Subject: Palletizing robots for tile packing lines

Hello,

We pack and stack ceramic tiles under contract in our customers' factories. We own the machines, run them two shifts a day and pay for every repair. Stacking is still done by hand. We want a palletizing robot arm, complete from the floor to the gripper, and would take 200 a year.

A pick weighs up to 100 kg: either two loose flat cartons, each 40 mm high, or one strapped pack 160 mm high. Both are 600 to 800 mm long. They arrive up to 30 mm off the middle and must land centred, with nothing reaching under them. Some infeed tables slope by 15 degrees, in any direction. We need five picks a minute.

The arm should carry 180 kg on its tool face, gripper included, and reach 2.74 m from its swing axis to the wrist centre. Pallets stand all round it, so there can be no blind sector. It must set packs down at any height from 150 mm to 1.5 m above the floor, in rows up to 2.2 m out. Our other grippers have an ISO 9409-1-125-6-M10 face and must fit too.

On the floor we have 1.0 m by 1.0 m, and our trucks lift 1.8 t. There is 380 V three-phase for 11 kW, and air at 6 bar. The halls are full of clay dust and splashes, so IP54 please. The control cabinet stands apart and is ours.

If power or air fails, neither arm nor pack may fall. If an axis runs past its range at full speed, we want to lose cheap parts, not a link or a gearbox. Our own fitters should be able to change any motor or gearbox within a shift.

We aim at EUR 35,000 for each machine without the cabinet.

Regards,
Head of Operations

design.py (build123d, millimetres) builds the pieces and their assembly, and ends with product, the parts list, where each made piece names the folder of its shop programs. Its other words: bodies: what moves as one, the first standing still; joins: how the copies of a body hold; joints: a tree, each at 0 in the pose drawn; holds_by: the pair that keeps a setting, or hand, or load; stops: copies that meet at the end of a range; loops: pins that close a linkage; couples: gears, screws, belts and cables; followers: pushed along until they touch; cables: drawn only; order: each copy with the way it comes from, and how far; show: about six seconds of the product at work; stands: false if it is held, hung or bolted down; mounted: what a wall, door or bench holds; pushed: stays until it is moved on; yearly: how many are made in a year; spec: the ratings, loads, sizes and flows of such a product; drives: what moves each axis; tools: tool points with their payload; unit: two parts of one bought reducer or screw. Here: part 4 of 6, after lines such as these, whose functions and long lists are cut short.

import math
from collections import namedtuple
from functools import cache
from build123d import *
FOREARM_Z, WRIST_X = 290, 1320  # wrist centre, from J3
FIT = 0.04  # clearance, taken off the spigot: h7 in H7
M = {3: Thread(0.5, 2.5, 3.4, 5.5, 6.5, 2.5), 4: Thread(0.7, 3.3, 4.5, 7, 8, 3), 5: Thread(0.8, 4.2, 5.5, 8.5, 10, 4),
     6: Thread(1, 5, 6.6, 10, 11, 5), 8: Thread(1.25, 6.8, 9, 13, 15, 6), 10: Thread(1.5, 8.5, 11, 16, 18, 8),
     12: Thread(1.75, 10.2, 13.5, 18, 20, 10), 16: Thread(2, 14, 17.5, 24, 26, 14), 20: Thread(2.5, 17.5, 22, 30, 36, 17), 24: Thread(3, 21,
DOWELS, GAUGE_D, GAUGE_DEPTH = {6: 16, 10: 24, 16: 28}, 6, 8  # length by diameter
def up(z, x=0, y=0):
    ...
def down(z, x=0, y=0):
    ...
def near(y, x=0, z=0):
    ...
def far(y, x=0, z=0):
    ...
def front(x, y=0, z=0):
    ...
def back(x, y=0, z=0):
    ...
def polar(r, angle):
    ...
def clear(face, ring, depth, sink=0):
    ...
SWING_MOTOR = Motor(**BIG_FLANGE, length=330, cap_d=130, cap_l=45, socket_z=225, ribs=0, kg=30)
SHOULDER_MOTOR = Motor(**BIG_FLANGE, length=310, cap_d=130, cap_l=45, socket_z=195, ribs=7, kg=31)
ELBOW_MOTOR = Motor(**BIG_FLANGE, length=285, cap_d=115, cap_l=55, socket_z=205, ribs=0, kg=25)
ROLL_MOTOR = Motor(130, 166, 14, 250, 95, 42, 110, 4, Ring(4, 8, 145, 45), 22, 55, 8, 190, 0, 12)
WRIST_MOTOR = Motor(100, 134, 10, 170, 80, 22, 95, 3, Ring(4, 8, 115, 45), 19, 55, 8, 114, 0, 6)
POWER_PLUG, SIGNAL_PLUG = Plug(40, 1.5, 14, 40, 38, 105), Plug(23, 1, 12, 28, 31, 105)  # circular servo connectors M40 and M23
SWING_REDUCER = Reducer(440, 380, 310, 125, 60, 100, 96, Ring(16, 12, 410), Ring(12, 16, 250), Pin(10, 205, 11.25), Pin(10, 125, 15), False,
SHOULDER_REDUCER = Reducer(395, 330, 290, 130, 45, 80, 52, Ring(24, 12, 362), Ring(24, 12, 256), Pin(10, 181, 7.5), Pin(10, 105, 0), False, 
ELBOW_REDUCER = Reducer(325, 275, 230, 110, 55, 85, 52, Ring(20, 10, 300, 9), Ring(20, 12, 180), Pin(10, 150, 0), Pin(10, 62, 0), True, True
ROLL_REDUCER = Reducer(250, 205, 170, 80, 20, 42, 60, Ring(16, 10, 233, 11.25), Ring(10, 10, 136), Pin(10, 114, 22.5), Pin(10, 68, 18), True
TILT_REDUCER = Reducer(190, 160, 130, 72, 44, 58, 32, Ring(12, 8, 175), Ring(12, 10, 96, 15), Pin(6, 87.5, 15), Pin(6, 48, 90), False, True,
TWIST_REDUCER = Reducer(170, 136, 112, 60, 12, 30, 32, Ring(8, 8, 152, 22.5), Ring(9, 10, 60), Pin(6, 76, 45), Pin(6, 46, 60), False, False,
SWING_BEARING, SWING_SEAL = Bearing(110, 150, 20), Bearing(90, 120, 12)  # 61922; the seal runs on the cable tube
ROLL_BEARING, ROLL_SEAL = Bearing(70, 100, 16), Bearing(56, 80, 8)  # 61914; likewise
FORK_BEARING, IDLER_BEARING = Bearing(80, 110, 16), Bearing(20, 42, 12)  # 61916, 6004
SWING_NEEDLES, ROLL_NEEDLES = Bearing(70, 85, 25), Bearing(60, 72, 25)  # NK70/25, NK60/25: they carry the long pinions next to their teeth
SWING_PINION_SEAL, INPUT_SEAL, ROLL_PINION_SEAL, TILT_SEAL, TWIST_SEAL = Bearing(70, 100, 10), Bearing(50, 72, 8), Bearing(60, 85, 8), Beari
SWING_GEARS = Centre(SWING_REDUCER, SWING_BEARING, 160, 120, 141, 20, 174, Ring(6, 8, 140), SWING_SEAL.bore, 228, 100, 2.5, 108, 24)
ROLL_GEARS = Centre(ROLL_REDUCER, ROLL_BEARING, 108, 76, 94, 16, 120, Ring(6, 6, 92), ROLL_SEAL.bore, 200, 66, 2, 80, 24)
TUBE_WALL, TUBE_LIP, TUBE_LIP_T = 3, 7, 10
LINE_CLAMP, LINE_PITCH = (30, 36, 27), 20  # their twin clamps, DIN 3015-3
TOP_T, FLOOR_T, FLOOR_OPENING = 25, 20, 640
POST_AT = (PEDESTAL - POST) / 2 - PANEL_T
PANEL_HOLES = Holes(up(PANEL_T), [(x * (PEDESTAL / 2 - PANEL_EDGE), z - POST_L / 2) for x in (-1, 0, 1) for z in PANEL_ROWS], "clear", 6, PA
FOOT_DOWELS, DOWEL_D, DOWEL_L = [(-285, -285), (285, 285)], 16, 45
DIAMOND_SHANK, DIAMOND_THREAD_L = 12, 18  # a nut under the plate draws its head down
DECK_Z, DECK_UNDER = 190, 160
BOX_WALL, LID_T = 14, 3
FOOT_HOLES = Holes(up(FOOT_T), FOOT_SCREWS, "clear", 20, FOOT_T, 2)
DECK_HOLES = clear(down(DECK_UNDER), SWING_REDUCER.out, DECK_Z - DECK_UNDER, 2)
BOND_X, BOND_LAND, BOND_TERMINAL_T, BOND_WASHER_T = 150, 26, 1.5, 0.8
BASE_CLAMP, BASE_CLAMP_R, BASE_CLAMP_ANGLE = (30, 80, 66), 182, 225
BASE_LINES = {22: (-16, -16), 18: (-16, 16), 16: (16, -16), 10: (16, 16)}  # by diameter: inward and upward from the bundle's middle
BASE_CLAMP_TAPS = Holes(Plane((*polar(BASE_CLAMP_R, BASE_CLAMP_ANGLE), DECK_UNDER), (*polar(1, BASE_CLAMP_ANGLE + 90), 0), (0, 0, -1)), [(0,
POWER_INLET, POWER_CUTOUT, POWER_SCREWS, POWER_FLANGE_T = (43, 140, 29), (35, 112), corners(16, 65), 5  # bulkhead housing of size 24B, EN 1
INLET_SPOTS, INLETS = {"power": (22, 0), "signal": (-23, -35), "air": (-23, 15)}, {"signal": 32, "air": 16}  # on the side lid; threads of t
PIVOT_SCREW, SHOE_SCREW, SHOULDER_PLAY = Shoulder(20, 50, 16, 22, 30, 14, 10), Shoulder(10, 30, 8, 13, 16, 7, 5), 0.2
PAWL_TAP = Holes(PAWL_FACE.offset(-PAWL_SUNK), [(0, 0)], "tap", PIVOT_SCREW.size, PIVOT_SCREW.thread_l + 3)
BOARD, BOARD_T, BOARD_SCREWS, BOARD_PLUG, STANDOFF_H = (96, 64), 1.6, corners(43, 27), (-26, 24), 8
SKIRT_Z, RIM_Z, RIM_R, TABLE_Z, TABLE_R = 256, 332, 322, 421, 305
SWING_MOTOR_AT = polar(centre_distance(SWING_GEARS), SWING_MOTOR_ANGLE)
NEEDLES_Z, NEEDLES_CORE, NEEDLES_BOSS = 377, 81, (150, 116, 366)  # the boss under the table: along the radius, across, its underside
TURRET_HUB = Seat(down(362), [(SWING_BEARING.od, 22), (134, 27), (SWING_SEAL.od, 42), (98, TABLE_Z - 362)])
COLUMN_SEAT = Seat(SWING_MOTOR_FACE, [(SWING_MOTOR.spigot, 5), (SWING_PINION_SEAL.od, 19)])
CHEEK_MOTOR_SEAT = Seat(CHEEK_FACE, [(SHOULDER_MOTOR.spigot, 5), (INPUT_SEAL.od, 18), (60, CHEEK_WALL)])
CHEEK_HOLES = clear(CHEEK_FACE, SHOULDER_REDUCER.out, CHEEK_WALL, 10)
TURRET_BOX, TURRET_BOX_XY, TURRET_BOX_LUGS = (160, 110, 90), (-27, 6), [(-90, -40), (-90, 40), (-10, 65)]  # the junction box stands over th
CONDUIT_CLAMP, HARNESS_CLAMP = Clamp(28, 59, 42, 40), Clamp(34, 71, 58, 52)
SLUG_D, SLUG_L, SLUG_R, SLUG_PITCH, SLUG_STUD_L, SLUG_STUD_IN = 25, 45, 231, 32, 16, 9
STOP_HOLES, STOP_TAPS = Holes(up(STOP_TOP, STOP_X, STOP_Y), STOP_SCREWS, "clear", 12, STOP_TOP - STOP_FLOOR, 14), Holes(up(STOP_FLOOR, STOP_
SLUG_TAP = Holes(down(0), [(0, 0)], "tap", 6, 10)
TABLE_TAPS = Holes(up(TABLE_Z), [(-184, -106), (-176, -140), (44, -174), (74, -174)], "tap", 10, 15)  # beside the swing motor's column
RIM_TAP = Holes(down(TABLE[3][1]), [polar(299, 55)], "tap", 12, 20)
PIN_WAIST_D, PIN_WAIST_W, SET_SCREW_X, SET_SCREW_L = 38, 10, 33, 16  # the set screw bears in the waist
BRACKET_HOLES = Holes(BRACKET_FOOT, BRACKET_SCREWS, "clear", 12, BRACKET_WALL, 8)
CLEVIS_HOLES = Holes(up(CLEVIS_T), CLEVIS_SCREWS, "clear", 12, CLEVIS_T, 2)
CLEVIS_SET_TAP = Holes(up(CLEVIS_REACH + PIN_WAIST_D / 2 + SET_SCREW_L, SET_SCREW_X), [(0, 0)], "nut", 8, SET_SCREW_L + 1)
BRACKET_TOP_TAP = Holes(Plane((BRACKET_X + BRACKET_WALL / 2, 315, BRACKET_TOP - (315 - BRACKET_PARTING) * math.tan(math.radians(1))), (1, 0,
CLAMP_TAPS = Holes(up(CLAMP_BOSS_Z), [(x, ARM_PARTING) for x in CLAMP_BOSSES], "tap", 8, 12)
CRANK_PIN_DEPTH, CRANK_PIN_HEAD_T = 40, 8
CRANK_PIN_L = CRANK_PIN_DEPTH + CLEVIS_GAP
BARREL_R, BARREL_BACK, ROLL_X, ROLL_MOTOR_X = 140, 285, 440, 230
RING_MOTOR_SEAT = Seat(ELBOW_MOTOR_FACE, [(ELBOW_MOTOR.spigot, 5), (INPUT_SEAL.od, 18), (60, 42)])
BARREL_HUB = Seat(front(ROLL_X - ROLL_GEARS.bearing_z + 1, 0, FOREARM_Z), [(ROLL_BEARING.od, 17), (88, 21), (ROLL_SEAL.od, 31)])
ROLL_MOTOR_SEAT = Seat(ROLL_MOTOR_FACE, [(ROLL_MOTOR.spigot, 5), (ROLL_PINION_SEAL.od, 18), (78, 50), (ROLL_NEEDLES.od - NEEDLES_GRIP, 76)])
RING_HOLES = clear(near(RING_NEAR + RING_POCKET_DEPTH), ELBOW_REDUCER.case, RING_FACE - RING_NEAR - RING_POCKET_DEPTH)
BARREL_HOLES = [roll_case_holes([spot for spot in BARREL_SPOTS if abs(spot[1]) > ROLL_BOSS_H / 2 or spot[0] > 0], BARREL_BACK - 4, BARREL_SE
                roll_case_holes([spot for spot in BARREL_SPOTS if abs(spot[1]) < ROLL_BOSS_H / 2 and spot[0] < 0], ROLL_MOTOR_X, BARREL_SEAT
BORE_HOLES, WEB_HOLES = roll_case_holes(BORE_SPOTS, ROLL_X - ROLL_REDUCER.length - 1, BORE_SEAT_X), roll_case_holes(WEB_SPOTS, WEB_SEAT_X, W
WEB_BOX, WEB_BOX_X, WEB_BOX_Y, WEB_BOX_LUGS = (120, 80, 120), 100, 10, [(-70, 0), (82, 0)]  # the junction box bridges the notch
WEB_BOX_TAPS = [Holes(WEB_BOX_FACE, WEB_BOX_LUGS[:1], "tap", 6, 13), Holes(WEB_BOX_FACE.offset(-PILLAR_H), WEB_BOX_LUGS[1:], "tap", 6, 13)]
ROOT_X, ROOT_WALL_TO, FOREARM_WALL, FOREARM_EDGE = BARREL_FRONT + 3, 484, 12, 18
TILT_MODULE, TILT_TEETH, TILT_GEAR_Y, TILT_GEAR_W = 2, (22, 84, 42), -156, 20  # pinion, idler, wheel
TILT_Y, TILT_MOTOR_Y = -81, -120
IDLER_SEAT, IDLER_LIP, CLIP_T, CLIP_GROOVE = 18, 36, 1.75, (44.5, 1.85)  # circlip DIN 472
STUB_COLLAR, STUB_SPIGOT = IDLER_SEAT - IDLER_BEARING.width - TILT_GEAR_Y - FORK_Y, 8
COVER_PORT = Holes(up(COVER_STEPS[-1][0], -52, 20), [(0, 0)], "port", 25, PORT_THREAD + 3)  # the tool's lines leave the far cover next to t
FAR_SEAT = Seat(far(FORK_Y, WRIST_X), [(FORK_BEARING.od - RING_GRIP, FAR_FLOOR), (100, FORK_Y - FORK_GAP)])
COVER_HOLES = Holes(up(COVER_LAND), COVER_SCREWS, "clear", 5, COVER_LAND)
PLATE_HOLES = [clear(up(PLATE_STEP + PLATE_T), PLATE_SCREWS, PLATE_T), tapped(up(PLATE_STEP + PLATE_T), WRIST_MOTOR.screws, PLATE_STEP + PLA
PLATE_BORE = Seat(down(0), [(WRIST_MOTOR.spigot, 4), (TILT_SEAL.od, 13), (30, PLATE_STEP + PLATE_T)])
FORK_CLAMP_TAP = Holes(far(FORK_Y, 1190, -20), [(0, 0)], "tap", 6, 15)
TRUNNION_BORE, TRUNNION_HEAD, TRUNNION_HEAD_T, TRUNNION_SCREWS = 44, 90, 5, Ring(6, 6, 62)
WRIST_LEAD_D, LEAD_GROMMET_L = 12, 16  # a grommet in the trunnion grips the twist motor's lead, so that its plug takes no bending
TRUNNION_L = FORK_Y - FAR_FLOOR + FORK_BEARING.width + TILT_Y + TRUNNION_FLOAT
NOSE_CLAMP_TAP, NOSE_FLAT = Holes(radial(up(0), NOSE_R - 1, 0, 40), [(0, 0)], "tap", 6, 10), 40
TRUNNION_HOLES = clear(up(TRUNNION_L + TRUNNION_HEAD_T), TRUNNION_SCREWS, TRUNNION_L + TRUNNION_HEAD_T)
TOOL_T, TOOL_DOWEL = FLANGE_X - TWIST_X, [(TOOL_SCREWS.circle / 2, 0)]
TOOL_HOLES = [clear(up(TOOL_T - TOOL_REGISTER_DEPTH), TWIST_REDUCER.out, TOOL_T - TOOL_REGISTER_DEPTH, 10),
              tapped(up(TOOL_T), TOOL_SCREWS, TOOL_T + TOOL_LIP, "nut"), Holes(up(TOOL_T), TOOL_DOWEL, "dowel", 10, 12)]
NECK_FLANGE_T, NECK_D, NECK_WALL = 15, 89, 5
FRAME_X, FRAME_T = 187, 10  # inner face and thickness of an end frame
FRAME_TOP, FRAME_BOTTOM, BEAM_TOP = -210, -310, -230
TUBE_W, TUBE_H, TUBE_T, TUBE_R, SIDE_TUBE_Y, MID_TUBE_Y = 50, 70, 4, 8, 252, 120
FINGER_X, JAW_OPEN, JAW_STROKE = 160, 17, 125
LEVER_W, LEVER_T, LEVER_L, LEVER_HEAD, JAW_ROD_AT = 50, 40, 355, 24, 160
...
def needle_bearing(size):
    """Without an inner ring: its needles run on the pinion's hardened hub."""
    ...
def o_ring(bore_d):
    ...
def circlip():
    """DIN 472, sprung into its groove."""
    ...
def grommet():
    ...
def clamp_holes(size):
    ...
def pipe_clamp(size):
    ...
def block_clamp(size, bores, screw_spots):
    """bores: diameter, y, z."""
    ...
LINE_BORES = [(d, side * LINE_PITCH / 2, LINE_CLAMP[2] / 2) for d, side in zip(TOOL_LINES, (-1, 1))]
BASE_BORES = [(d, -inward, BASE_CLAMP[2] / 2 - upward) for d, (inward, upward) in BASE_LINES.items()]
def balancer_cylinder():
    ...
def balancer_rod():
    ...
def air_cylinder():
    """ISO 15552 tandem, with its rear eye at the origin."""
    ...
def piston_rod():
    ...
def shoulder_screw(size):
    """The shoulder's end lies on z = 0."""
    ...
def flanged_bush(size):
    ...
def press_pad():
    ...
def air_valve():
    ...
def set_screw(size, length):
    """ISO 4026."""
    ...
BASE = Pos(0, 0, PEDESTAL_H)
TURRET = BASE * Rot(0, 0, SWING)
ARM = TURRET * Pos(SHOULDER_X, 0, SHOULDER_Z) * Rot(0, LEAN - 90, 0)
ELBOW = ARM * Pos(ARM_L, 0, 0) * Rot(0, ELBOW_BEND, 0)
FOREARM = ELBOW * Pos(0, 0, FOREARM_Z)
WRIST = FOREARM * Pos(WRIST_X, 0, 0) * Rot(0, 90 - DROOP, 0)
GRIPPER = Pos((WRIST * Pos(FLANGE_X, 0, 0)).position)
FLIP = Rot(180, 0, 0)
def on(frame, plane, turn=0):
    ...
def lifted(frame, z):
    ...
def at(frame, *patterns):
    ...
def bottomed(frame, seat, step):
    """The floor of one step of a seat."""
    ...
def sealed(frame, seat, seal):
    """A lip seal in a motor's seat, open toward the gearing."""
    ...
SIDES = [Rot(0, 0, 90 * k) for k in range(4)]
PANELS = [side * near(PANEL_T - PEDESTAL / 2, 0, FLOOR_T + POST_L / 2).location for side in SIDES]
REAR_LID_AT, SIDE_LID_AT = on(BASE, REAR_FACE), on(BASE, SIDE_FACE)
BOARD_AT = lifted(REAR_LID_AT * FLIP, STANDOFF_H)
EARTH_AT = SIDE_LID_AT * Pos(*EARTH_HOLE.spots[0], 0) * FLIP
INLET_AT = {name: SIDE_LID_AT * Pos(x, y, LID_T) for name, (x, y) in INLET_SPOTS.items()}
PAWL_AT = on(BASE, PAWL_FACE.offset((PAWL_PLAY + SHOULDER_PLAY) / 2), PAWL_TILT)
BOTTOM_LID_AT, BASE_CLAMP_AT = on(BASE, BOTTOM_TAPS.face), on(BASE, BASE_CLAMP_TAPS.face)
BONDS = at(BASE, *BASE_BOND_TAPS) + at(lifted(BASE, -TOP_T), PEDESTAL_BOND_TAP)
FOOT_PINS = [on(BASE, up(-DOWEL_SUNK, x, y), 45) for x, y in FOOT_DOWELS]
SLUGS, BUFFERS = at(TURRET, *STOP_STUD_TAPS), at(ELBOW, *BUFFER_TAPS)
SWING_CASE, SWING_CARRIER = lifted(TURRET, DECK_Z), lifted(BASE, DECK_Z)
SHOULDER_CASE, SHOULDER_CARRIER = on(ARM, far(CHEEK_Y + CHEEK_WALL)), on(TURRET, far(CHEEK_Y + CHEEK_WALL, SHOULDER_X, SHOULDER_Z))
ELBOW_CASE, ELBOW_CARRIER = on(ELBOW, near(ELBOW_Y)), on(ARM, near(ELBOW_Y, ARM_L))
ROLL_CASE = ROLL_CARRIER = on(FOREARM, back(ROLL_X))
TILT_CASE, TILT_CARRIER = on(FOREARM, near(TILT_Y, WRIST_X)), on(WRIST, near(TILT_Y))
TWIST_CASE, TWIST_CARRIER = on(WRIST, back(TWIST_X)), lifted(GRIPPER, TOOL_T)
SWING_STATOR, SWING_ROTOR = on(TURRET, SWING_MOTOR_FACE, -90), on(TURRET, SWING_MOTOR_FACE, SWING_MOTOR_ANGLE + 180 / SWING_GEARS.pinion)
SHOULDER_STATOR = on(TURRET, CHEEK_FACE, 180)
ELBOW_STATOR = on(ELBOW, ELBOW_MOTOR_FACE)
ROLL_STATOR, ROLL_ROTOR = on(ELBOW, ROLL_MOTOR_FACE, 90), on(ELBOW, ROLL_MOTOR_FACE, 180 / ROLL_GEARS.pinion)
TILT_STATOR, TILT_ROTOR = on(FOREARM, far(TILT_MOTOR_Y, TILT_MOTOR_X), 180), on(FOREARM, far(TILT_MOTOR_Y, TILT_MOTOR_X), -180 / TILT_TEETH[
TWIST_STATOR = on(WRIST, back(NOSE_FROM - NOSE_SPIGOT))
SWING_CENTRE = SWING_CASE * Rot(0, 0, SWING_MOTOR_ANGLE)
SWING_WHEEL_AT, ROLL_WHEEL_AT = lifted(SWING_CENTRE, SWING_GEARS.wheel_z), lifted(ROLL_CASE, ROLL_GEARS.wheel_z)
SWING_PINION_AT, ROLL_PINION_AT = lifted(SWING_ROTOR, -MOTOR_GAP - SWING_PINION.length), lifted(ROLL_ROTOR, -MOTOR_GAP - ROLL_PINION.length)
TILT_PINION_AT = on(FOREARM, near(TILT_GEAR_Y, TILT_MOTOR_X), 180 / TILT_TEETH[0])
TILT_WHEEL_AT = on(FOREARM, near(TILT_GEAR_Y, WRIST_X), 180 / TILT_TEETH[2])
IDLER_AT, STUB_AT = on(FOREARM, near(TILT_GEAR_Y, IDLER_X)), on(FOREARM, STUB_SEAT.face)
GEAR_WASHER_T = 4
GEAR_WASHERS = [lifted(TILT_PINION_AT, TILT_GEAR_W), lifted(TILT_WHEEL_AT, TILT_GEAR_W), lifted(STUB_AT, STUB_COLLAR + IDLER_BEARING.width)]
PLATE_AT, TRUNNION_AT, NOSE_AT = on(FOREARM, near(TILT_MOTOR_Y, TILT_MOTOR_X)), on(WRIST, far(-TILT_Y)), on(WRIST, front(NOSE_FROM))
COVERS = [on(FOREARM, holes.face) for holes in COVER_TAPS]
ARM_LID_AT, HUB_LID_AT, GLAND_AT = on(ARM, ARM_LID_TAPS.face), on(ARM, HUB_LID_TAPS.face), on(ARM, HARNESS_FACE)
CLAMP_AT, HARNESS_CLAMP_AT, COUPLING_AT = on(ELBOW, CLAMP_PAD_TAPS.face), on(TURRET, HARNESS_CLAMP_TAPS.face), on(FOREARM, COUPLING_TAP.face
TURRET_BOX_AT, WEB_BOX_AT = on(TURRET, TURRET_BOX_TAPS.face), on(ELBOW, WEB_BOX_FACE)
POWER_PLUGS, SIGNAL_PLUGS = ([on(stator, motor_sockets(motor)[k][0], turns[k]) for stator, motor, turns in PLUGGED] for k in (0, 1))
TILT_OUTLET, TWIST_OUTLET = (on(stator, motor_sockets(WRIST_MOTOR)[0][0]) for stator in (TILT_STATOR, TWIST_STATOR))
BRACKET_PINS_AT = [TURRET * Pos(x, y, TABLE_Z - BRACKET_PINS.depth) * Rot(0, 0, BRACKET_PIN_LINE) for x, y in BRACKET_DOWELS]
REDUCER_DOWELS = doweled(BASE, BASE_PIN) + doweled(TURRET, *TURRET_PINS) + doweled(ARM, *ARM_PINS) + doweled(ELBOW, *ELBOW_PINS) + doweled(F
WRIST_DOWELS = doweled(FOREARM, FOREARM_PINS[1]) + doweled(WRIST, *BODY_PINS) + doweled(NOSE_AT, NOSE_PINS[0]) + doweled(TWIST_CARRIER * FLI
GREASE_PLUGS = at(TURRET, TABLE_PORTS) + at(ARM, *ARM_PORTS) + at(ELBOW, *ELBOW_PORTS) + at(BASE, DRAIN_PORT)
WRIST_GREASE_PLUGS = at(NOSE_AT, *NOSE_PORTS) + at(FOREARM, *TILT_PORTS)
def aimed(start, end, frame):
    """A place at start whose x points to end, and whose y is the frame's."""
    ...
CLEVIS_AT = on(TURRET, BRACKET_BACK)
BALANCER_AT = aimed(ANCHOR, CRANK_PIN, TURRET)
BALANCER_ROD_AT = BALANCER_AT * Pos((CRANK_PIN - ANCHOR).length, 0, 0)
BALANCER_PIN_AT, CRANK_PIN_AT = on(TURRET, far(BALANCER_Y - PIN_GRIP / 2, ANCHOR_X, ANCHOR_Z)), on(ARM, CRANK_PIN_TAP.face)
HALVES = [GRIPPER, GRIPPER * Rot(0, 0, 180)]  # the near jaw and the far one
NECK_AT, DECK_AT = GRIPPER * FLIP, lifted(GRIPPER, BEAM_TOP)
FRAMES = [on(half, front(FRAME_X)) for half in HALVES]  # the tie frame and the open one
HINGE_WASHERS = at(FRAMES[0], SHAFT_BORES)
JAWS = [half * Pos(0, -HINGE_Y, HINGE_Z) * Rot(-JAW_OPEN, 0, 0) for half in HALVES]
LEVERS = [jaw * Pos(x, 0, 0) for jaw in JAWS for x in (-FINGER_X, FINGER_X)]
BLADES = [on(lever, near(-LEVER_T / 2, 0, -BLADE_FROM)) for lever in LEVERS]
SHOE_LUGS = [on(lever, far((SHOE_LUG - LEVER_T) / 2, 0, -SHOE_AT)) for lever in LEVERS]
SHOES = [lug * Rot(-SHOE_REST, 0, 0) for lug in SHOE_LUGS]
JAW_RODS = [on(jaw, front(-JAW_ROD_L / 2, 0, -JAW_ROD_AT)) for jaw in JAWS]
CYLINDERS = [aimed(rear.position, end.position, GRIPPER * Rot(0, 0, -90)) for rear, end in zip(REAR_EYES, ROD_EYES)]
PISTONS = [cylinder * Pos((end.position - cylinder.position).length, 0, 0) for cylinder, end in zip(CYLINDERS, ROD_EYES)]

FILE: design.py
COLLARS = [on(jaw, side(way * (CYLINDER_X - CYLINDER_EYE_W / 2 - EYE_PLAY), 0, -JAW_ROD_AT)) for jaw in JAWS for side, way in ((front, -1), (back, 1))]
TIE_PINS = [on(LEVERS[1], TIE_TAP.face), on(LEVERS[2], HORN_TAP.face)]
TIE_AT = aimed(*[lifted(pin, (TIE_SUNK + PIVOT_SCREW.length + SHOULDER_PLAY) / 2).position for pin in TIE_PINS], GRIPPER * Rot(0, 0, 90))
TERMINAL_AT = FRAMES[1] * Pos(-TERMINAL_Y, TERMINAL_Z, 0) * FLIP
SIDE_TUBES = [half * Pos(0, SIDE_TUBE_Y, BEAM_TOP - TUBE_H / 2) for half in HALVES]
WELD_NUTS = [spot for tube in SIDE_TUBES for spot in at(tube, SIDE_TUBE_HOLES)]
VALVE_AT = on(DECK_AT, VALVE_TAPS.face)
LINE_CLAMPS = [on(FOREARM, FORK_CLAMP_TAP.face), on(NOSE_AT, NOSE_CLAMP_TAP.face, 90), on(DECK_AT, DECK_CLAMP_TAP.face, 90)]
LINE_GLAND_AT = on(COVERS[1], COVER_PORT.face)
COLLAR_D, COLLAR_W = 45, 15


def motor_screws(stator, motor):
    return at(stator, clear(up(motor.flange), motor.screws, motor.flange))


# socket head screws, class 12.9, set with thread locker, which also seals those that open into grease: size, length, places
SCREWS = {
    "Foot screw": (20, 50, at(BASE, FOOT_HOLES)),
    "Bond screw": (8, 12, [lifted(place, BOND_TERMINAL_T + BOND_WASHER_T) for place in BONDS]),
    "Base clamp screw": (6, 80, [lifted(place, BASE_CLAMP[2]) for place in at(BASE, BASE_CLAMP_TAPS)]),
    "Stop block screw": (12, 45, at(TURRET, STOP_HOLES)),
    "Fork clamp screw": (6, 40, [lifted(LINE_CLAMPS[0], LINE_CLAMP[2])]),
    "Line clamp screw": (6, 35, [lifted(place, LINE_CLAMP[2]) for place in LINE_CLAMPS[1:]]),
    "Swing carrier screw": (16, 60, at(BASE, DECK_HOLES)),
    "Swing case screw": (12, 60, at(SWING_CASE, case_holes(SWING_REDUCER))),
    "Swing wheel screw": (8, 30, at(SWING_WHEEL_AT, wheel_holes(SWING_GEARS))),
    "Swing pinion screw": (12, 140, [SWING_PINION_AT * FLIP]),
    "Swing motor screw": (12, 35, motor_screws(SWING_STATOR, SWING_MOTOR)),
    "Shoulder carrier screw": (12, 40, at(TURRET, CHEEK_HOLES)),
    "Shoulder case screw": (12, 55, at(SHOULDER_CASE, case_holes(SHOULDER_REDUCER))),

    "Shoulder input screw": (12, 80, [lifted(SHOULDER_STATOR, -INPUT_ENDS["shoulder"][0]) * FLIP]),
    "Shoulder motor screw": (12, 40, motor_screws(SHOULDER_STATOR, SHOULDER_MOTOR)),
    "Bracket screw": (12, 35, at(TURRET, BRACKET_HOLES)),
    "Clevis screw": (12, 35, at(CLEVIS_AT, CLEVIS_HOLES)),
    "Blanking screw": (12, 16, at(TURRET, RIM_TAP, BRACKET_TOP_TAP)),
    "Table screw": (10, 12, at(TURRET, TABLE_TAPS)),
    "Boss screw": (8, 10, at(ARM, CLAMP_TAPS)),
    "Crank pin screw": (16, 110, [lifted(CRANK_PIN_AT, CRANK_PIN_L + CRANK_PIN_HEAD_T)]),
    "Elbow carrier screw": (12, 120, at(ELBOW_CARRIER, carrier_holes(ELBOW_REDUCER))),
    "Elbow case screw": (10, 50, at(ELBOW, RING_HOLES)),
    "Elbow input screw": (12, 40, [lifted(ELBOW_STATOR, -INPUT_ENDS["elbow"][0]) * FLIP]),
    "Elbow motor screw": (12, 35, motor_screws(ELBOW_STATOR, ELBOW_MOTOR)),
    "Arm lid screw": (6, 12, at(ARM_LID_AT, ARM_LID_HOLES[0]) + at(HUB_LID_AT, HUB_LID_HOLES)),
    "Gland screw": (6, 16, at(GLAND_AT, GLAND_HOLES)),
    "Clamp screw": (6, 45, at(CLAMP_AT, clamp_holes(CONDUIT_CLAMP))),
    "Harness clamp screw": (6, 60, at(HARNESS_CLAMP_AT, clamp_holes(HARNESS_CLAMP))),
    "Box screw": (6, 14, [box * Pos(x, y, BOX_LUG_T) for box, lugs in ((TURRET_BOX_AT, TURRET_BOX_LUGS), (WEB_BOX_AT, WEB_BOX_LUGS)) for x, y in lugs]),
    "Inlet screw": (4, 10, [INLET_AT["power"] * Pos(x, y, POWER_FLANGE_T) for x, y in POWER_SCREWS]),
    "Earth screw": (5, 12, at(SIDE_LID_AT, EARTH_HOLE)),
    "Roll carrier screw": (10, 100, at(ROLL_CARRIER, carrier_holes(ROLL_REDUCER))),
    "Roll case screw": (10, 130, at(ELBOW, *BARREL_HOLES)),
    "Roll bore screw": (10, 50, at(ELBOW, BORE_HOLES)),
    "Roll web screw": (10, 160, at(ELBOW, WEB_HOLES)),
    "Roll wheel screw": (6, 25, at(ROLL_WHEEL_AT, wheel_holes(ROLL_GEARS))),
    "Roll pinion screw": (8, 80, [ROLL_PINION_AT * FLIP]),
    "Roll motor screw": (8, 25, motor_screws(ROLL_STATOR, ROLL_MOTOR)),
    "Tilt carrier screw": (10, 80, at(TILT_CARRIER, carrier_holes(TILT_REDUCER))),
    "Tilt case screw": (8, 35, at(TILT_CASE, case_holes(TILT_REDUCER))),
    "Tilt motor screw": (8, 25, motor_screws(TILT_STATOR, WRIST_MOTOR)),
    "Plate screw": (6, 30, at(PLATE_AT, PLATE_HOLES[0])),
    "Gear screw": (8, 20, [lifted(place, GEAR_WASHER_T) for place in GEAR_WASHERS[:2]]),
    "Idler screw": (8, 70, [lifted(GEAR_WASHERS[2], GEAR_WASHER_T)]),
    "Cover screw": (5, 20, [spot for cover in COVERS for spot in at(cover, COVER_HOLES)]),
    "Trunnion screw": (6, 65, at(TRUNNION_AT, TRUNNION_HOLES)),
    "Coupling screw": (5, 12, [lifted(COUPLING_AT, COUPLING_FOOT)]),
    "Twist motor screw": (8, 25, motor_screws(TWIST_STATOR, WRIST_MOTOR)),
    "Twist input screw": (8, 30, [lifted(TWIST_STATOR, -INPUT_ENDS["twist"][0]) * FLIP]),
    "Twist case screw": (8, 90, at(TWIST_CASE, case_holes(TWIST_REDUCER))),
    "Flange screw": (10, 20, at(TWIST_CARRIER * FLIP, TOOL_HOLES[0])),
    "Neck screw": (10, 30, at(NECK_AT, NECK_FLANGE_HOLES[0])),
    "Hinge screw": (10, 25, [lifted(place, HINGE_WASHER_T) for place in HINGE_WASHERS] + at(FRAMES[1], FRAME_BORES)),
    "Strap screw": (6, 12, at(TERMINAL_AT, STRAP_HOLES)),
    "Blade screw": (8, 25, [spot for blade in BLADES for spot in at(blade, BLADE_HOLES)]),
    "Valve screw": (5, 14, [VALVE_AT * Pos(x, y, 6) for x, y in VALVE_TAPS.spots]),
    "Board screw": (3, 6, [BOARD_AT * Pos(x, y, BOARD_T) for x, y in BOARD_SCREWS]),
}
PANEL_SCREWS = [spot for panel in PANELS for spot in at(panel, PANEL_HOLES)]
LID_SCREWS = at(REAR_LID_AT, REAR_LID_HOLES[0]) + at(SIDE_LID_AT, SIDE_LID_HOLES[0]) + at(BOTTOM_LID_AT, BOTTOM_LID_HOLES)


def copies(piece, places):
    return [place * piece for place in places]


def screws(name):
    size, length, places = SCREWS[name]
    return copies(screw(size, length), places)


def main_bearings(case, reducer):
    return copies(main_bearing(reducer), [lifted(case, z) for z in races(reducer)[2]])


if __name__ == "__main__":
    assembly = Compound(children=[
        Pos() * make_floor_plate(),  # Floor plate-1
        *copies(make_corner_post(), [side * Pos(POST_AT, -POST_AT, FLOOR_T) for side in SIDES]),  # Corner post
        *copies(make_middle_post(), [side * Pos(0, -POST_AT, FLOOR_T) for side in SIDES]),  # Middle post
        lifted(BASE, -TOP_T) * make_top_plate(),  # Top plate-1
        *copies(make_panel(), PANELS),  # Panel
        *copies(button_screw(6, 10), PANEL_SCREWS),  # Panel screw
        FOOT_PINS[0] * dowel(DOWEL_D, DOWEL_L),  # Foot dowel-1
        FOOT_PINS[1] * diamond_pin(),  # Diamond pin-1
        on(BASE, down(-TOP_T, *FOOT_DOWELS[1])) * nut(DIAMOND_SHANK, 18, 10.8),  # Diamond pin nut-1
        BASE * make_base(),  # Base-1
        BOTTOM_LID_AT * make_bottom_lid(),  # Bottom lid-1
        BASE_CLAMP_AT * block_clamp(BASE_CLAMP, BASE_BORES, BASE_CLAMP_TAPS.spots),  # Base clamp-1
        *copies(bond_terminal(), BONDS),  # Earth bond terminal
        *copies(washer(8.4, 15, BOND_WASHER_T), [lifted(place, BOND_TERMINAL_T) for place in BONDS]),  # Bond washer
        PAWL_AT * make_stop_pawl(),  # Stop pawl-1
        *copies(shoulder_screw(PIVOT_SCREW), [*TIE_PINS, on(BASE, PAWL_TAP.face)]),  # Pivot screw
        *copies(diamond_dowel(10), REDUCER_DOWELS),  # Reducer dowel
        *copies(diamond_dowel(6), WRIST_DOWELS),  # Wrist dowel
        REAR_LID_AT * make_battery_lid(),  # Battery lid-1
        SIDE_LID_AT * make_connector_plate(),  # Connector plate-1
        *copies(button_screw(5, 10), LID_SCREWS),  # Lid screw
        *copies(standoff(), [REAR_LID_AT * FLIP * Pos(x, y, 0) for x, y in BOARD_SCREWS]),  # Standoff
        BOARD_AT * make_battery_board(),  # Battery board-1
        INLET_AT["power"] * power_inlet(),  # Power inlet-1
        INLET_AT["signal"] * inlet(INLETS["signal"]),  # Signal inlet-1
        lifted(INLET_AT["signal"], -LID_T - 6) * nut(INLETS["signal"], INLETS["signal"] + 4, 6),  # Signal inlet nut-1
        INLET_AT["air"] * inlet(INLETS["air"]),  # Air inlet-1
        lifted(INLET_AT["air"], -LID_T - 6) * nut(INLETS["air"], INLETS["air"] + 4, 6),  # Air inlet nut-1
        EARTH_AT * ring_terminal(),  # Earth terminal-1
        lifted(EARTH_AT, 1) * washer(5.3, 10, 0.6),  # Earth washer-1
        lifted(EARTH_AT, 1.6) * nut(5, 8, 4.7),  # Earth nut-1
        SWING_CASE * reducer_case(SWING_REDUCER),  # Swing reducer case-1
        SWING_CARRIER * reducer_carrier(SWING_REDUCER, SWING_GEARS),  # Swing reducer carrier-1
        *main_bearings(SWING_CASE, SWING_REDUCER),  # Swing main bearing
        SWING_CENTRE * centre_gear(SWING_GEARS),  # Swing centre gear-1
        SWING_WHEEL_AT * make_swing_wheel(),  # Swing wheel-1
        SWING_CARRIER * make_swing_tube(),  # Swing tube-1
        lifted(SWING_CARRIER, TUBE_LIP_T / 2) * o_ring(SWING_GEARS.o_ring),  # Swing O-ring-1
        lifted(SWING_CASE, SWING_GEARS.bearing_z) * bearing_ring(SWING_BEARING, True),  # Swing bearing outer-1
        lifted(SWING_CASE, SWING_GEARS.bearing_z) * bearing_ring(SWING_BEARING, False),  # Swing bearing inner-1
        bottomed(TURRET, TURRET_HUB, 2) * lip_seal(SWING_SEAL),  # Swing seal-1
        TURRET * make_turret(),  # Turret-1
        *copies(port_plug(16), GREASE_PLUGS),  # Grease plug
        HARNESS_CLAMP_AT * pipe_clamp(HARNESS_CLAMP),  # Harness clamp-1
        TURRET_BOX_AT * junction_box(TURRET_BOX, TURRET_BOX_LUGS, TURRET_ENTRY, TURRET_GLANDS),  # Turret box-1
        on(TURRET, up(NEEDLES_Z, *SWING_MOTOR_AT)) * needle_bearing(SWING_NEEDLES),  # Swing needle bearing-1
        sealed(TURRET, COLUMN_SEAT, SWING_PINION_SEAL) * lip_seal(SWING_PINION_SEAL),  # Swing pinion seal-1
        SWING_PINION_AT * make_swing_pinion(),  # Swing pinion-1
        SWING_STATOR * motor_case(SWING_MOTOR),  # Swing motor-1
        SWING_ROTOR * motor_rotor(SWING_MOTOR),  # Swing rotor-1
        SWING_STATOR * motor_brake(SWING_MOTOR),  # Swing brake-1
        SWING_STATOR * motor_encoder(SWING_MOTOR),  # Swing encoder-1
        SHOULDER_CASE * reducer_case(SHOULDER_REDUCER),  # Shoulder reducer case-1
        SHOULDER_CARRIER * reducer_carrier(SHOULDER_REDUCER),  # Shoulder reducer carrier-1
        *main_bearings(SHOULDER_CASE, SHOULDER_REDUCER),  # Shoulder main bearing
        SHOULDER_STATOR * input_gear(SHOULDER_MOTOR, INPUT_SEAL.bore, *INPUT_ENDS["shoulder"]),  # Shoulder input gear-1
        sealed(TURRET, CHEEK_MOTOR_SEAT, INPUT_SEAL) * lip_seal(INPUT_SEAL),  # Input seal-1
        SHOULDER_STATOR * motor_case(SHOULDER_MOTOR),  # Shoulder motor-1
        SHOULDER_STATOR * motor_rotor(SHOULDER_MOTOR),  # Shoulder rotor-1
        SHOULDER_STATOR * motor_brake(SHOULDER_MOTOR),  # Shoulder brake-1
        SHOULDER_STATOR * motor_encoder(SHOULDER_MOTOR),  # Shoulder encoder-1
        TURRET * make_balancer_bracket(),  # Balancer bracket-1
        BRACKET_PINS_AT[0] * dowel(DOWEL_D, DOWELS[DOWEL_D]),  # Bracket dowel-1
        BRACKET_PINS_AT[1] * diamond_dowel(DOWEL_D),  # Bracket diamond pin-1
        CLEVIS_AT * make_clevis(),  # Clevis-1
        BALANCER_AT * balancer_cylinder(),  # Balancer cylinder-1
        BALANCER_ROD_AT * balancer_rod(),  # Balancer rod-1
        BALANCER_PIN_AT * make_balancer_pin(),  # Balancer pin-1
        on(CLEVIS_AT, CLEVIS_SET_TAP.face) * set_screw(8, SET_SCREW_L),  # Pin set screw-1
        CRANK_PIN_AT * make_crank_pin(),  # Crank pin-1
        ARM * make_lower_arm(),  # Lower arm-1
        *copies(make_stop_buffer(), BUFFERS),  # Stop buffer
        TURRET * make_stop_block(),  # Stop block-1
        *copies(make_crush_slug(), SLUGS),  # Crush slug
        *copies(set_screw(SLUG_TAP.d, SLUG_STUD_L), [lifted(place, SLUG_STUD_L - SLUG_STUD_IN) for place in SLUGS + BUFFERS]),  # Slug stud
        HUB_LID_AT * make_hub_lid(),  # Hub lid-1
        GLAND_AT * flanged_gland(),  # Harness gland-1
        ARM_LID_AT * make_arm_lid(),  # Arm lid-1
        ARM_LID_AT * grommet(),  # Grommet-1
        ELBOW_CASE * reducer_case(ELBOW_REDUCER),  # Elbow reducer case-1
        ELBOW_CARRIER * reducer_carrier(ELBOW_REDUCER),  # Elbow reducer carrier-1
        *main_bearings(ELBOW_CASE, ELBOW_REDUCER),  # Elbow main bearing
        ELBOW_STATOR * input_gear(ELBOW_MOTOR, INPUT_SEAL.bore, *INPUT_ENDS["elbow"]),  # Elbow input gear-1
        sealed(ELBOW, RING_MOTOR_SEAT, INPUT_SEAL) * lip_seal(INPUT_SEAL),  # Input seal-2
        ELBOW_STATOR * motor_case(ELBOW_MOTOR),  # Elbow motor-1
        ELBOW_STATOR * motor_rotor(ELBOW_MOTOR),  # Elbow rotor-1
        ELBOW_STATOR * motor_brake(ELBOW_MOTOR),  # Elbow brake-1
        ELBOW_STATOR * motor_encoder(ELBOW_MOTOR),  # Elbow encoder-1
        ELBOW * make_elbow_housing(),  # Elbow housing-1
        CLAMP_AT * pipe_clamp(CONDUIT_CLAMP),  # Conduit clamp-1
        at(ELBOW, WEB_BOX_TAPS[1])[0] * pillar(),  # Pillar-1
        WEB_BOX_AT * junction_box(WEB_BOX, WEB_BOX_LUGS, WEB_ENTRY, WEB_GLANDS),  # Elbow box-1
        ROLL_CASE * reducer_case(ROLL_REDUCER),  # Roll reducer case-1
        ROLL_CARRIER * reducer_carrier(ROLL_REDUCER, ROLL_GEARS),  # Roll reducer carrier-1
        *main_bearings(ROLL_CASE, ROLL_REDUCER),  # Roll main bearing
        ROLL_CASE * centre_gear(ROLL_GEARS),  # Roll centre gear-1
        ROLL_WHEEL_AT * make_roll_wheel(),  # Roll wheel-1
        ROLL_CARRIER * make_roll_tube(),  # Roll tube-1
        lifted(ROLL_CARRIER, TUBE_LIP_T / 2) * o_ring(ROLL_GEARS.o_ring),  # Roll O-ring-1
        lifted(ROLL_CASE, ROLL_GEARS.bearing_z) * bearing_ring(ROLL_BEARING, True),  # Roll bearing outer-1
        lifted(ROLL_CASE, ROLL_GEARS.bearing_z) * bearing_ring(ROLL_BEARING, False),  # Roll bearing inner-1
        bottomed(ELBOW, BARREL_HUB, 2) * lip_seal(ROLL_SEAL),  # Roll seal-1
        sealed(ELBOW, ROLL_MOTOR_SEAT, ROLL_PINION_SEAL) * lip_seal(ROLL_PINION_SEAL),  # Roll pinion seal-1
        bottomed(ELBOW, ROLL_MOTOR_SEAT, 3) * needle_bearing(ROLL_NEEDLES),  # Roll needle bearing-1
        ROLL_PINION_AT * make_roll_pinion(),  # Roll pinion-1
        ROLL_STATOR * motor_case(ROLL_MOTOR),  # Roll motor-1
        ROLL_ROTOR * motor_rotor(ROLL_MOTOR),  # Roll rotor-1
        ROLL_STATOR * motor_brake(ROLL_MOTOR),  # Roll brake-1
        ROLL_STATOR * motor_encoder(ROLL_MOTOR),  # Roll encoder-1
        *copies(angled_plug(POWER_PLUG), POWER_PLUGS),  # Motor plug
        *copies(angled_plug(SIGNAL_PLUG), SIGNAL_PLUGS),  # Encoder plug
        FOREARM * make_forearm(),  # Forearm-1
        COVERS[0] * make_wrist_cover(),  # Wrist cover-1
        COVERS[1] * make_far_wrist_cover(),  # Far wrist cover-1

        LINE_GLAND_AT * line_gland(),  # Line gland-1
        *copies(block_clamp(LINE_CLAMP, LINE_BORES, [(0, 0)]), LINE_CLAMPS),  # Line clamp
        PLATE_AT * make_tilt_motor_plate(),  # Tilt motor plate-1
        sealed(PLATE_AT, PLATE_BORE, TILT_SEAL) * lip_seal(TILT_SEAL),  # Tilt seal-1
        TILT_STATOR * motor_case(WRIST_MOTOR),  # Tilt motor-1
        TILT_ROTOR * motor_rotor(WRIST_MOTOR),  # Tilt rotor-1
        TILT_STATOR * motor_brake(WRIST_MOTOR),  # Tilt brake-1
        TILT_STATOR * motor_encoder(WRIST_MOTOR),  # Tilt encoder-1
        TILT_PINION_AT * make_tilt_pinion(),  # Tilt pinion-1
        STUB_AT * make_idler_stub(),  # Idler stub-1
        lifted(STUB_AT, STUB_COLLAR) * bearing_ring(IDLER_BEARING, True),  # Idler bearing outer-1
        lifted(STUB_AT, STUB_COLLAR) * bearing_ring(IDLER_BEARING, False),  # Idler bearing inner-1
        IDLER_AT * make_tilt_idler(),  # Tilt idler-1
        lifted(IDLER_AT, CLIP_TO - CLIP_T) * circlip(),  # Idler circlip-1
        TILT_WHEEL_AT * make_tilt_wheel(),  # Tilt wheel-1
        *copies(washer(8.4, 26, GEAR_WASHER_T), GEAR_WASHERS),  # Gear washer
        TILT_CASE * reducer_case(TILT_REDUCER),  # Tilt reducer case-1
        TILT_CARRIER * reducer_carrier(TILT_REDUCER),  # Tilt reducer carrier-1
        *main_bearings(TILT_CASE, TILT_REDUCER),  # Tilt main bearing
        lifted(TILT_WHEEL_AT, TILT_GEAR_Y - TILT_Y) * tilt_input_shaft(),  # Tilt input shaft-1
        WRIST * make_tilting_body(),  # Tilting body-1
        TRUNNION_AT * make_trunnion(),  # Trunnion-1
        lifted(TRUNNION_AT, TRUNNION_L - LEAD_GROMMET_L) * washer(WRIST_LEAD_D, TRUNNION_BORE, LEAD_GROMMET_L),  # Lead grommet-1
        bottomed(FOREARM, FAR_SEAT, 0) * bearing_ring(FORK_BEARING, True),  # Fork bearing outer-1
        bottomed(FOREARM, FAR_SEAT, 0) * bearing_ring(FORK_BEARING, False),  # Fork bearing inner-1
        NOSE_AT * make_nose(),  # Nose-1
        *copies(port_plug(10), WRIST_GREASE_PLUGS),  # Wrist grease plug
        sealed(NOSE_AT, NOSE_BACK, TWIST_SEAL) * lip_seal(TWIST_SEAL),  # Twist seal-1
        TWIST_STATOR * motor_case(WRIST_MOTOR),  # Twist motor-1
        TWIST_STATOR * motor_rotor(WRIST_MOTOR),  # Twist rotor-1
        TWIST_STATOR * motor_brake(WRIST_MOTOR),  # Twist brake-1
        TWIST_STATOR * motor_encoder(WRIST_MOTOR),  # Twist encoder-1
        *copies(straight_plug(), [TILT_OUTLET, TWIST_OUTLET]),  # Wrist plug
        COUPLING_AT * coupling(),  # Twist coupling-1
        TWIST_CASE * reducer_case(TWIST_REDUCER),  # Twist reducer case-1
        TWIST_CARRIER * reducer_carrier(TWIST_REDUCER),  # Twist reducer carrier-1
        *main_bearings(TWIST_CASE, TWIST_REDUCER),  # Twist main bearing
        TWIST_STATOR * input_gear(WRIST_MOTOR, TWIST_SEAL.bore, *INPUT_ENDS["twist"]),  # Twist input gear-1
        TWIST_CARRIER * FLIP * make_tool_flange(),  # Tool flange-1
        GRIPPER * Pos(*TOOL_DOWEL[0], -12) * dowel(10, 24),  # Tool dowel-1
        NECK_AT * make_neck_flange(),  # Neck flange-1
        lifted(NECK_AT, NECK_FLANGE_T) * make_neck_tube(),  # Neck tube-1
        DECK_AT * make_deck(),  # Deck-1
        FRAMES[0] * make_tie_frame(),  # Tie frame-1
        FRAMES[1] * make_end_frame(),  # End frame-1
        *copies(make_side_tube(), SIDE_TUBES),  # Side tube
        *copies(make_middle_tube(), [half * Pos(0, MID_TUBE_Y, BEAM_TOP - TUBE_H / 2) for half in HALVES]),  # Middle tube
        TERMINAL_AT * terminal_box(),  # Terminal box-1
        *copies(make_hinge_shaft(), [on(JAWS[0], front(-FRAME_X)), on(JAWS[1], back(FRAME_X))]),  # Hinge shaft
        *copies(washer(10.5, HINGE_WASHER_D, HINGE_WASHER_T), HINGE_WASHERS),  # Hinge washer
        *copies(make_lever(), [LEVERS[0], LEVERS[3]]),  # Lever
        LEVERS[1] * make_tie_lever(),  # Tie lever-1
        LEVERS[2] * make_horn_lever(),  # Horn lever-1
        *copies(flanged_bush(LEVER_BUSH), [on(lever, side) for lever in LEVERS for side in (back(-LEVER_W / 2), front(LEVER_W / 2))]),  # Lever bush
        *copies(make_jaw_rod(), JAW_RODS),  # Jaw rod
        *copies(dowel(ROD_PIN_D, LEVER_T), [on(lever, far(-LEVER_T / 2, 0, -JAW_ROD_AT)) for lever in LEVERS]),  # Rod pin
        *copies(washer(JAW_ROD_D - FIT, COLLAR_D, COLLAR_W), COLLARS),  # Clamp collar
        TIE_AT * make_tie(),  # Tie-1
        *copies(flanged_bush(TIE_BUSH), [on(TIE_AT, side) for x in (0, TIE_L) for side in (near(-TIE_T / 2, x), far(TIE_T / 2, x))]),  # Tie bush
        *copies(make_blade(), BLADES),  # Blade
        *copies(make_shoe_lug(), SHOE_LUGS),  # Shoe lug
        *copies(make_shoe(), SHOES),  # Shoe
        *copies(shoulder_screw(SHOE_SCREW), [on(shoe, back(SHOE_GAP / 2)) for shoe in SHOES]),  # Shoe screw
        *copies(make_grip_pad(), [shoe * Pos(0, -PAD_UP, SHOE_FACE) for shoe in SHOES]),  # Grip pad
        *copies(air_cylinder(), CYLINDERS),  # Air cylinder
        *copies(piston_rod(), PISTONS),  # Piston rod
        *copies(nut(8, 14, WELD_NUT_H), WELD_NUTS),  # Weld nut
        *copies(press_pad(), [lifted(place, WELD_NUT_H) for place in WELD_NUTS]),  # Press pad
        VALVE_AT * air_valve(),  # Air valve-1
        *screws("Foot screw"),  # Foot screw
        *screws("Bond screw"),  # Bond screw
        *screws("Base clamp screw"),  # Base clamp screw
        *screws("Stop block screw"),  # Stop block screw
        *screws("Fork clamp screw"),  # Fork clamp screw
        *screws("Line clamp screw"),  # Line clamp screw
        *screws("Swing carrier screw"),  # Swing carrier screw
        *screws("Swing case screw"),  # Swing case screw
        *screws("Swing wheel screw"),  # Swing wheel screw
        *screws("Swing pinion screw"),  # Swing pinion screw
        *screws("Swing motor screw"),  # Swing motor screw
        *screws("Shoulder carrier screw"),  # Shoulder carrier screw
        *screws("Shoulder case screw"),  # Shoulder case screw
        *screws("Shoulder input screw"),  # Shoulder input screw
        *screws("Shoulder motor screw"),  # Shoulder motor screw
        *screws("Bracket screw"),  # Bracket screw
        *screws("Clevis screw"),  # Clevis screw
        *screws("Blanking screw"),  # Blanking screw
        *screws("Table screw"),  # Table screw
        *screws("Boss screw"),  # Boss screw
        *screws("Crank pin screw"),  # Crank pin screw
        *screws("Elbow carrier screw"),  # Elbow carrier screw
        *screws("Elbow case screw"),  # Elbow case screw
        *screws("Elbow input screw"),  # Elbow input screw
        *screws("Elbow motor screw"),  # Elbow motor screw
        *screws("Arm lid screw"),  # Arm lid screw
        *screws("Gland screw"),  # Gland screw
        *screws("Clamp screw"),  # Clamp screw
        *screws("Harness clamp screw"),  # Harness clamp screw
        *screws("Box screw"),  # Box screw
        *screws("Inlet screw"),  # Inlet screw
        *screws("Earth screw"),  # Earth screw
        *screws("Roll carrier screw"),  # Roll carrier screw
        *screws("Roll case screw"),  # Roll case screw
        *screws("Roll bore screw"),  # Roll bore screw
        *screws("Roll web screw"),  # Roll web screw
        *screws("Roll wheel screw"),  # Roll wheel screw
        *screws("Roll pinion screw"),  # Roll pinion screw
        *screws("Roll motor screw"),  # Roll motor screw
        *screws("Tilt carrier screw"),  # Tilt carrier screw
        *screws("Tilt case screw"),  # Tilt case screw
        *screws("Tilt motor screw"),  # Tilt motor screw
        *screws("Plate screw"),  # Plate screw
        *screws("Gear screw"),  # Gear screw
        *screws("Idler screw"),  # Idler screw
        *screws("Cover screw"),  # Cover screw
        *screws("Trunnion screw"),  # Trunnion screw
        *screws("Coupling screw"),  # Coupling screw
        *screws("Twist motor screw"),  # Twist motor screw
        *screws("Twist input screw"),  # Twist input screw
        *screws("Twist case screw"),  # Twist case screw
        *screws("Flange screw"),  # Flange screw
        *screws("Neck screw"),  # Neck screw
        *screws("Hinge screw"),  # Hinge screw
        *screws("Strap screw"),  # Strap screw
        *screws("Blade screw"),  # Blade screw
        *screws("Valve screw"),  # Valve screw
        *screws("Board screw"),  # Board screw
    ])

# ================================================================ product
YELLOW, GREY, BLUE, BLACK = "#f2a31b paint", "#b4b6b2 paint", "#1c68b4 paint", "black paint"
COUNTS = {"Corner post": 4, "Middle post": 4, "Panel": 4, "Panel screw": len(PANEL_SCREWS), "Lid screw": len(LID_SCREWS), "Standoff": 4,
          "Stop buffer": 2, "Crush slug": 4, "Slug stud": 6, "Side tube": 2, "Middle tube": 2, "Hinge shaft": 2, "Hinge washer": 2, "Press pad": 4, "Weld nut": 4, "Tie bush": 4,
          **{f"{axis} main bearing": 2 for axis in ("Swing", "Shoulder", "Elbow", "Roll", "Tilt", "Twist")}, **{name: len(places) for name, (_, _, places) in SCREWS.items()}}


def every(*names):
    """All copies of these pieces; a name that ends in a number stands for itself."""
    return [copy for name in names for copy in ([name] if name[-1].isdigit() else [f"{name}-{k + 1}" for k in range(COUNTS.get(name, 1))])]


def some(name, first, last):
    return [f"{name}-{k}" for k in range(first, last + 1)]


def point(frame, *xyz):
    return [round(v, 4) for v in (frame * Pos(*xyz)).position]


def way(frame, *xyz):
    return [round(v, 7) for v in (frame * Pos(*xyz)).position - frame.position]


def threads(*patterns):
    return [{"male": False, "d": holes.d, "pitch": M[holes.d].pitch, "from": point(spot, 0, 0, 0), "to": point(spot, 0, 0, -holes.depth)}
            for holes in patterns if holes.kind in ("tap", "nut") for spot in spots(holes)]


def thread(male, d, pitch, start, end, frame=Pos()):
    return {"male": male, "d": d, "pitch": pitch, "from": point(frame, 0, 0, start), "to": point(frame, 0, 0, end)}


def made(name, material, finish):
    return {name: {"folder": name.lower().replace(" ", "_"), "material": material, "finish": finish}}


def bought(name, sold_as, material, finish, grams, **more):
    return {name: {"bought": sold_as, "material": material, "finish": finish, "grams": round(grams), **more}}


def motor_pieces(axis, motor, rating, lid=BLACK):
    unit, grams = f"AC servo motor {motor.frame} frame 380 V {rating}, with 24 V spring brake, 17-bit absolute encoder and thermal protector", motor.kg * 1000
    sockets = [thread(True, plug.thread, plug.pitch, 0, plug.socket_h, socket.location) for socket, plug in motor_sockets(motor)]
    return {**bought(f"{axis} motor", unit, "aluminium", BLACK, grams * 0.58, threads=sockets),
            **bought(f"{axis} rotor", unit, "steel", "ground steel", grams * 0.28, threads=[thread(False, motor.end_screw, M[motor.end_screw].pitch, -motor.shaft_l, 2.5 * motor.end_screw - motor.shaft_l)]),
            **bought(f"{axis} brake", unit, "steel", "blackened steel", grams * 0.13), **bought(f"{axis} encoder", unit, "aluminium", lid, grams * 0.01)}


def reducer_pieces(axis, reducer, drive, drive_grams, taps=(), finish="blackened steel"):
    unit, grams = f"cycloidal reducer {reducer.od} mm, {reducer.ratio}:1, {reducer.rated} N m, with its main bearings, lip seal, O-rings and {drive}", reducer.kg * 1000
    return {**bought(f"{axis} reducer case", unit, "steel", finish, grams * 0.3, threads=threads(case_holes(reducer))),
            **bought(f"{axis} reducer carrier", unit, "steel", "ground steel", grams * 0.6, threads=threads(carrier_holes(reducer))),
            **bought(f"{axis} main bearing", unit, "bearing steel", "ground steel", grams * 0.03), **bought(f"{axis} {drive}", unit, "steel", "ground steel", drive_grams, threads=list(taps))}


def bearing_pieces(name, size, number, grams):
    unit = f"ball bearing {number}-2RS {size.bore} x {size.od} x {size.width}"
    return {**bought(f"{name} bearing outer", unit, "bearing steel", "ground steel", grams * 0.75), **bought(f"{name} bearing inner", unit, "bearing steel", "ground steel", grams * 0.25)}


def seal_piece(name, size):
    return bought(name, f"rotary shaft seal {size.bore} x {size.od} x {size.width}, type A, fkm", "rubber", "black rubber", size.od * size.width / 15)


def dowel_piece(name, d, grams):
    return bought(name, f"diamond locating pin {d} x {DOWELS[d]}, hardened and ground, with a press-in shank p6", "steel", "ground steel", grams)


def plug_piece(name, sold_as, size, grams):
    return bought(name, sold_as, "zinc", "nickel", grams, threads=[thread(False, size.thread, size.pitch, 2, size.socket_h)])


def shoulder_piece(name, size, grams):
    return bought(name, f"shoulder screw {size.d} x {size.length}, M{size.size}, ISO 7379, 12.9", "steel", "blackened steel", grams, threads=[thread(True, size.size, M[size.size].pitch, 0, -size.thread_l)])


def hinge(name, fixed, moving, place, limits=None, axis=(0, 0, 1)):
    return {"name": name, "type": "hinge", "on": fixed, "moves": moving, "at": point(place, 0, 0, 0), "axis": way(place, *axis), **({"range": limits} if limits else {})}


def put(names, frame=None, come=(0, 0, 1), travel=150):
    """One step: the copies come in from that side of the frame."""
    copies_ = [n for name in ([names] if isinstance(names, str) else names) for n in ([name] if name[0] == "@" else every(name))]
    return {"put": copies_, **({"from": way(frame, *come), "travel": travel} if frame else {})}


def driven(name, first=1, last=None):
    """One step for screws that stand parallel."""
    _, length, places = SCREWS[name]
    return put(some(name, first, last or len(places)), places[first - 1], travel=length + 5)


def pressed(name, places, *numbers):
    """One step for each dowel or plug, along its own hole."""
    return [put(f"{name}-{n}", places[n - 1], travel=15) for n in numbers]


def bonded(n):
    return [put(f"Earth bond terminal-{n}", BONDS[n - 1], travel=10), put(f"Bond washer-{n}", BONDS[n - 1], travel=10), driven("Bond screw", n, n)]


def group(name, *steps):
    return {"group": name, "steps": list(steps)}


def motor_unit(axis):
    return [f"{axis} {part}" for part in ("motor", "rotor", "brake", "encoder")]


def reducer_unit(axis, *more):
    return [f"{axis} reducer case", f"{axis} reducer carrier", f"{axis} main bearing", *more]


def rings(name):
    return [f"{name} bearing outer", f"{name} bearing inner"]


UP, DOWN, NEAR, FAR, FRONT, BACK = (0, 0, 1), (0, 0, -1), (0, -1, 0), (0, 1, 0), (1, 0, 0), (-1, 0, 0)
AIR_CYLINDER = f"tandem air cylinder ISO 15552 63 x {JAW_STROKE}, pulls 3360 N at 6 bar, with rear eye, extended rod with eye, check valves and two 24 V position switches"
# The gas pushes the crank pin back toward upright, with 24 kN there, and at full lean 29 kN at rest and 31 kN after a fast reach. The cylinder is pinned in empty and then charged, and is vented before a pin comes out.
GAS_SPRING = "nitrogen balancer cylinder 24 kN, rod 36, stroke 180, 0.95 l at 240 bar, with spherical eyes and charging valve"
SWING_RATIO, ROLL_RATIO = SWING_GEARS.teeth / SWING_GEARS.pinion, ROLL_GEARS.teeth / ROLL_GEARS.pinion
JAW_NAMES, CYLINDER_NAMES, LEVER_NAMES = ("near", "far"), ("left", "right"), ("Lever-1", "Tie lever-1", "Horn lever-1", "Lever-2")


def jaw_copies(k):
    return [*LEVER_NAMES[2 * k:2 * k + 2], *some("Lever bush", 4 * k + 1, 4 * k + 4), f"Jaw rod-{k + 1}", f"Pivot screw-{k + 1}", *some("Blade screw", 8 * k + 1, 8 * k + 8),
            *[copy for name in ("Clamp collar", "Rod pin", "Blade", "Shoe lug") for copy in some(name, 2 * k + 1, 2 * k + 2)]]


def finger_steps(n):
    lever, shoe = LEVERS[n - 1], SHOES[n - 1]
    return [group(f"blade {n}", put(f"Blade-{n}"), put(f"Shoe lug-{n}", lever, FAR, 20), put(f"Shoe-{n}", shoe, UP, 30), put(f"Shoe screw-{n}", shoe, BACK, 50), put(f"Grip pad-{n}", shoe, UP, 20)),
            group(f"finger {n}", put(LEVER_NAMES[n - 1]), put(f"Lever bush-{2 * n - 1}", lever, BACK, 30), put(f"Lever bush-{2 * n}", lever, FRONT, 30),
                  put(f"@blade {n}", lever, NEAR, 20), driven("Blade screw", 4 * n - 3, 4 * n))]


def jaw_steps():
    """Both jaws are built round the cylinders, and go into the frame as one."""
    rods = [group(f"jaw rod {k + 1}", put(f"Jaw rod-{k + 1}"), put(f"Clamp collar-{2 * k + 1}", jaw, BACK, 100), put(f"Clamp collar-{2 * k + 2}", jaw, FRONT, 100)) for k, jaw in enumerate(JAWS)]
    fingers = [step for n, lever in enumerate(LEVERS, 1) for step in (put(f"@finger {n}", lever, BACK if n % 2 else FRONT, 60), put(f"Rod pin-{n}", lever, NEAR, 45))]
    return [*rods, *[step for n in range(1, 5) for step in finger_steps(n)],
            group("tie", put("Tie"), put(["Tie bush-1", "Tie bush-3"], TIE_AT, NEAR, 20), put(["Tie bush-2", "Tie bush-4"], TIE_AT, FAR, 20)),
            group("jaws", put("@jaw rod 2"), put(["Air cylinder-1", "Piston rod-1"], GRIPPER, BACK, 90), put("@jaw rod 1", GRIPPER, FRONT, 90), put(["Air cylinder-2", "Piston rod-2"], GRIPPER, FRONT, 90),
                  *fingers, {"put": ["@tie"], "path": [[-10, 0, 0], [0, 0, 150]]}, put(some("Pivot screw", 1, 2), GRIPPER, BACK, 80))]


def cable(d, finish, *stops):
    """stops: (body, frame, place) or (body, frame, place, direction); without a direction the cable runs on smoothly."""
    places = [Vector(point(stop[1], *stop[2])) for stop in stops]
    legs = [(b - a).normalized() for a, b in zip(places, places[1:])]
    ways = [Vector(way(stop[1], *stop[3])) if len(stop) > 3 else legs[max(k - 1, 0)] + legs[min(k, len(legs) - 1)] for k, stop in enumerate(stops)]
    return {"d": d, "finish": finish, "through": [[stop[0], [round(v, 1) for v in place], [round(v, 3) for v in heading.normalized()]] for stop, place, heading in zip(stops, places, ways)]}


def run(body, frame, *places):
    return [(body, frame, place[:3], place[3]) if len(place) > 3 else (body, frame, place) for place in places]


def plug_end(size, n):
    """n: swing, shoulder, elbow or roll motor."""
    return "turret" if n <= 2 else "elbow housing", (POWER_PLUGS if size is POWER_PLUG else SIGNAL_PLUGS)[n - 1], (size.length, 0, size.rise), BACK


def from_inlet(name, y=0):
    return "base", INLET_AT[name], (0, y, -POWER_INSERT_L if name == "power" else -14), (0, 1, -1)


def at_box(frame, face, place, direction=UP):
    """A gland or grommet on one of the three boxes."""
    return "turret" if frame is TURRET_BOX_AT else "elbow housing" if frame is WEB_BOX_AT else "gripper", on(frame, face), place, direction


def at_gland(frame, glands, k, direction=UP):
    return at_box(frame, glands[k][0], (0, 0, GLANDS[glands[k][1]][1]), direction)


def through_clamp(body, frame, hole, sense=1):
    return run(body, frame, *[(sense * x, *hole[1:], (sense, 0, 0)) for x in (-LINE_CLAMP[0] / 2, LINE_CLAMP[0] / 2)])


def swing_way(d):
    """From the base's clamp a loose turn, 1.2 m long, round the bell takes the swing's half turn each way; then up the tube into the turret's box."""
    x, y = BASE_LINES[d]
    turn = [(*polar(SLACK_R - x, angle), SLACK_Z + y, (*polar(1, angle + 90), 0)) for angle in (290, 355)]
    return [*through_clamp("base", BASE_CLAMP_AT, next(hole for hole in BASE_BORES if hole[0] == d)),
            *run("base", BASE, *turn, (100, 190 - x, SLACK_Z + y, BACK), (x, 95, SLACK_Z + y, NEAR), (x, y, DECK_UNDER, UP)), ("turret", TURRET, (x, y, TABLE_Z), UP)]


def turret_lead(x, y):
    return at_box(TURRET_BOX_AT, TURRET_ENTRY, (x * ENTRY_PITCH / 2, y * ENTRY_PITCH / 2, ENTRY_H))


def roll_way(y, z):
    """From the elbow's box through the roll tube."""
    y, z = y * ENTRY_PITCH / 2, z * ENTRY_PITCH / 2
    return [at_box(WEB_BOX_AT, WEB_ENTRY, (y, z, ENTRY_H)), *run("elbow housing", ELBOW, (ROLL_MOTOR_X + 10, y, FOREARM_Z + z, FRONT)),
            *run("forearm", FOREARM, (ROOT_WALL_TO, y, z, FRONT), (800, y, z, FRONT))]
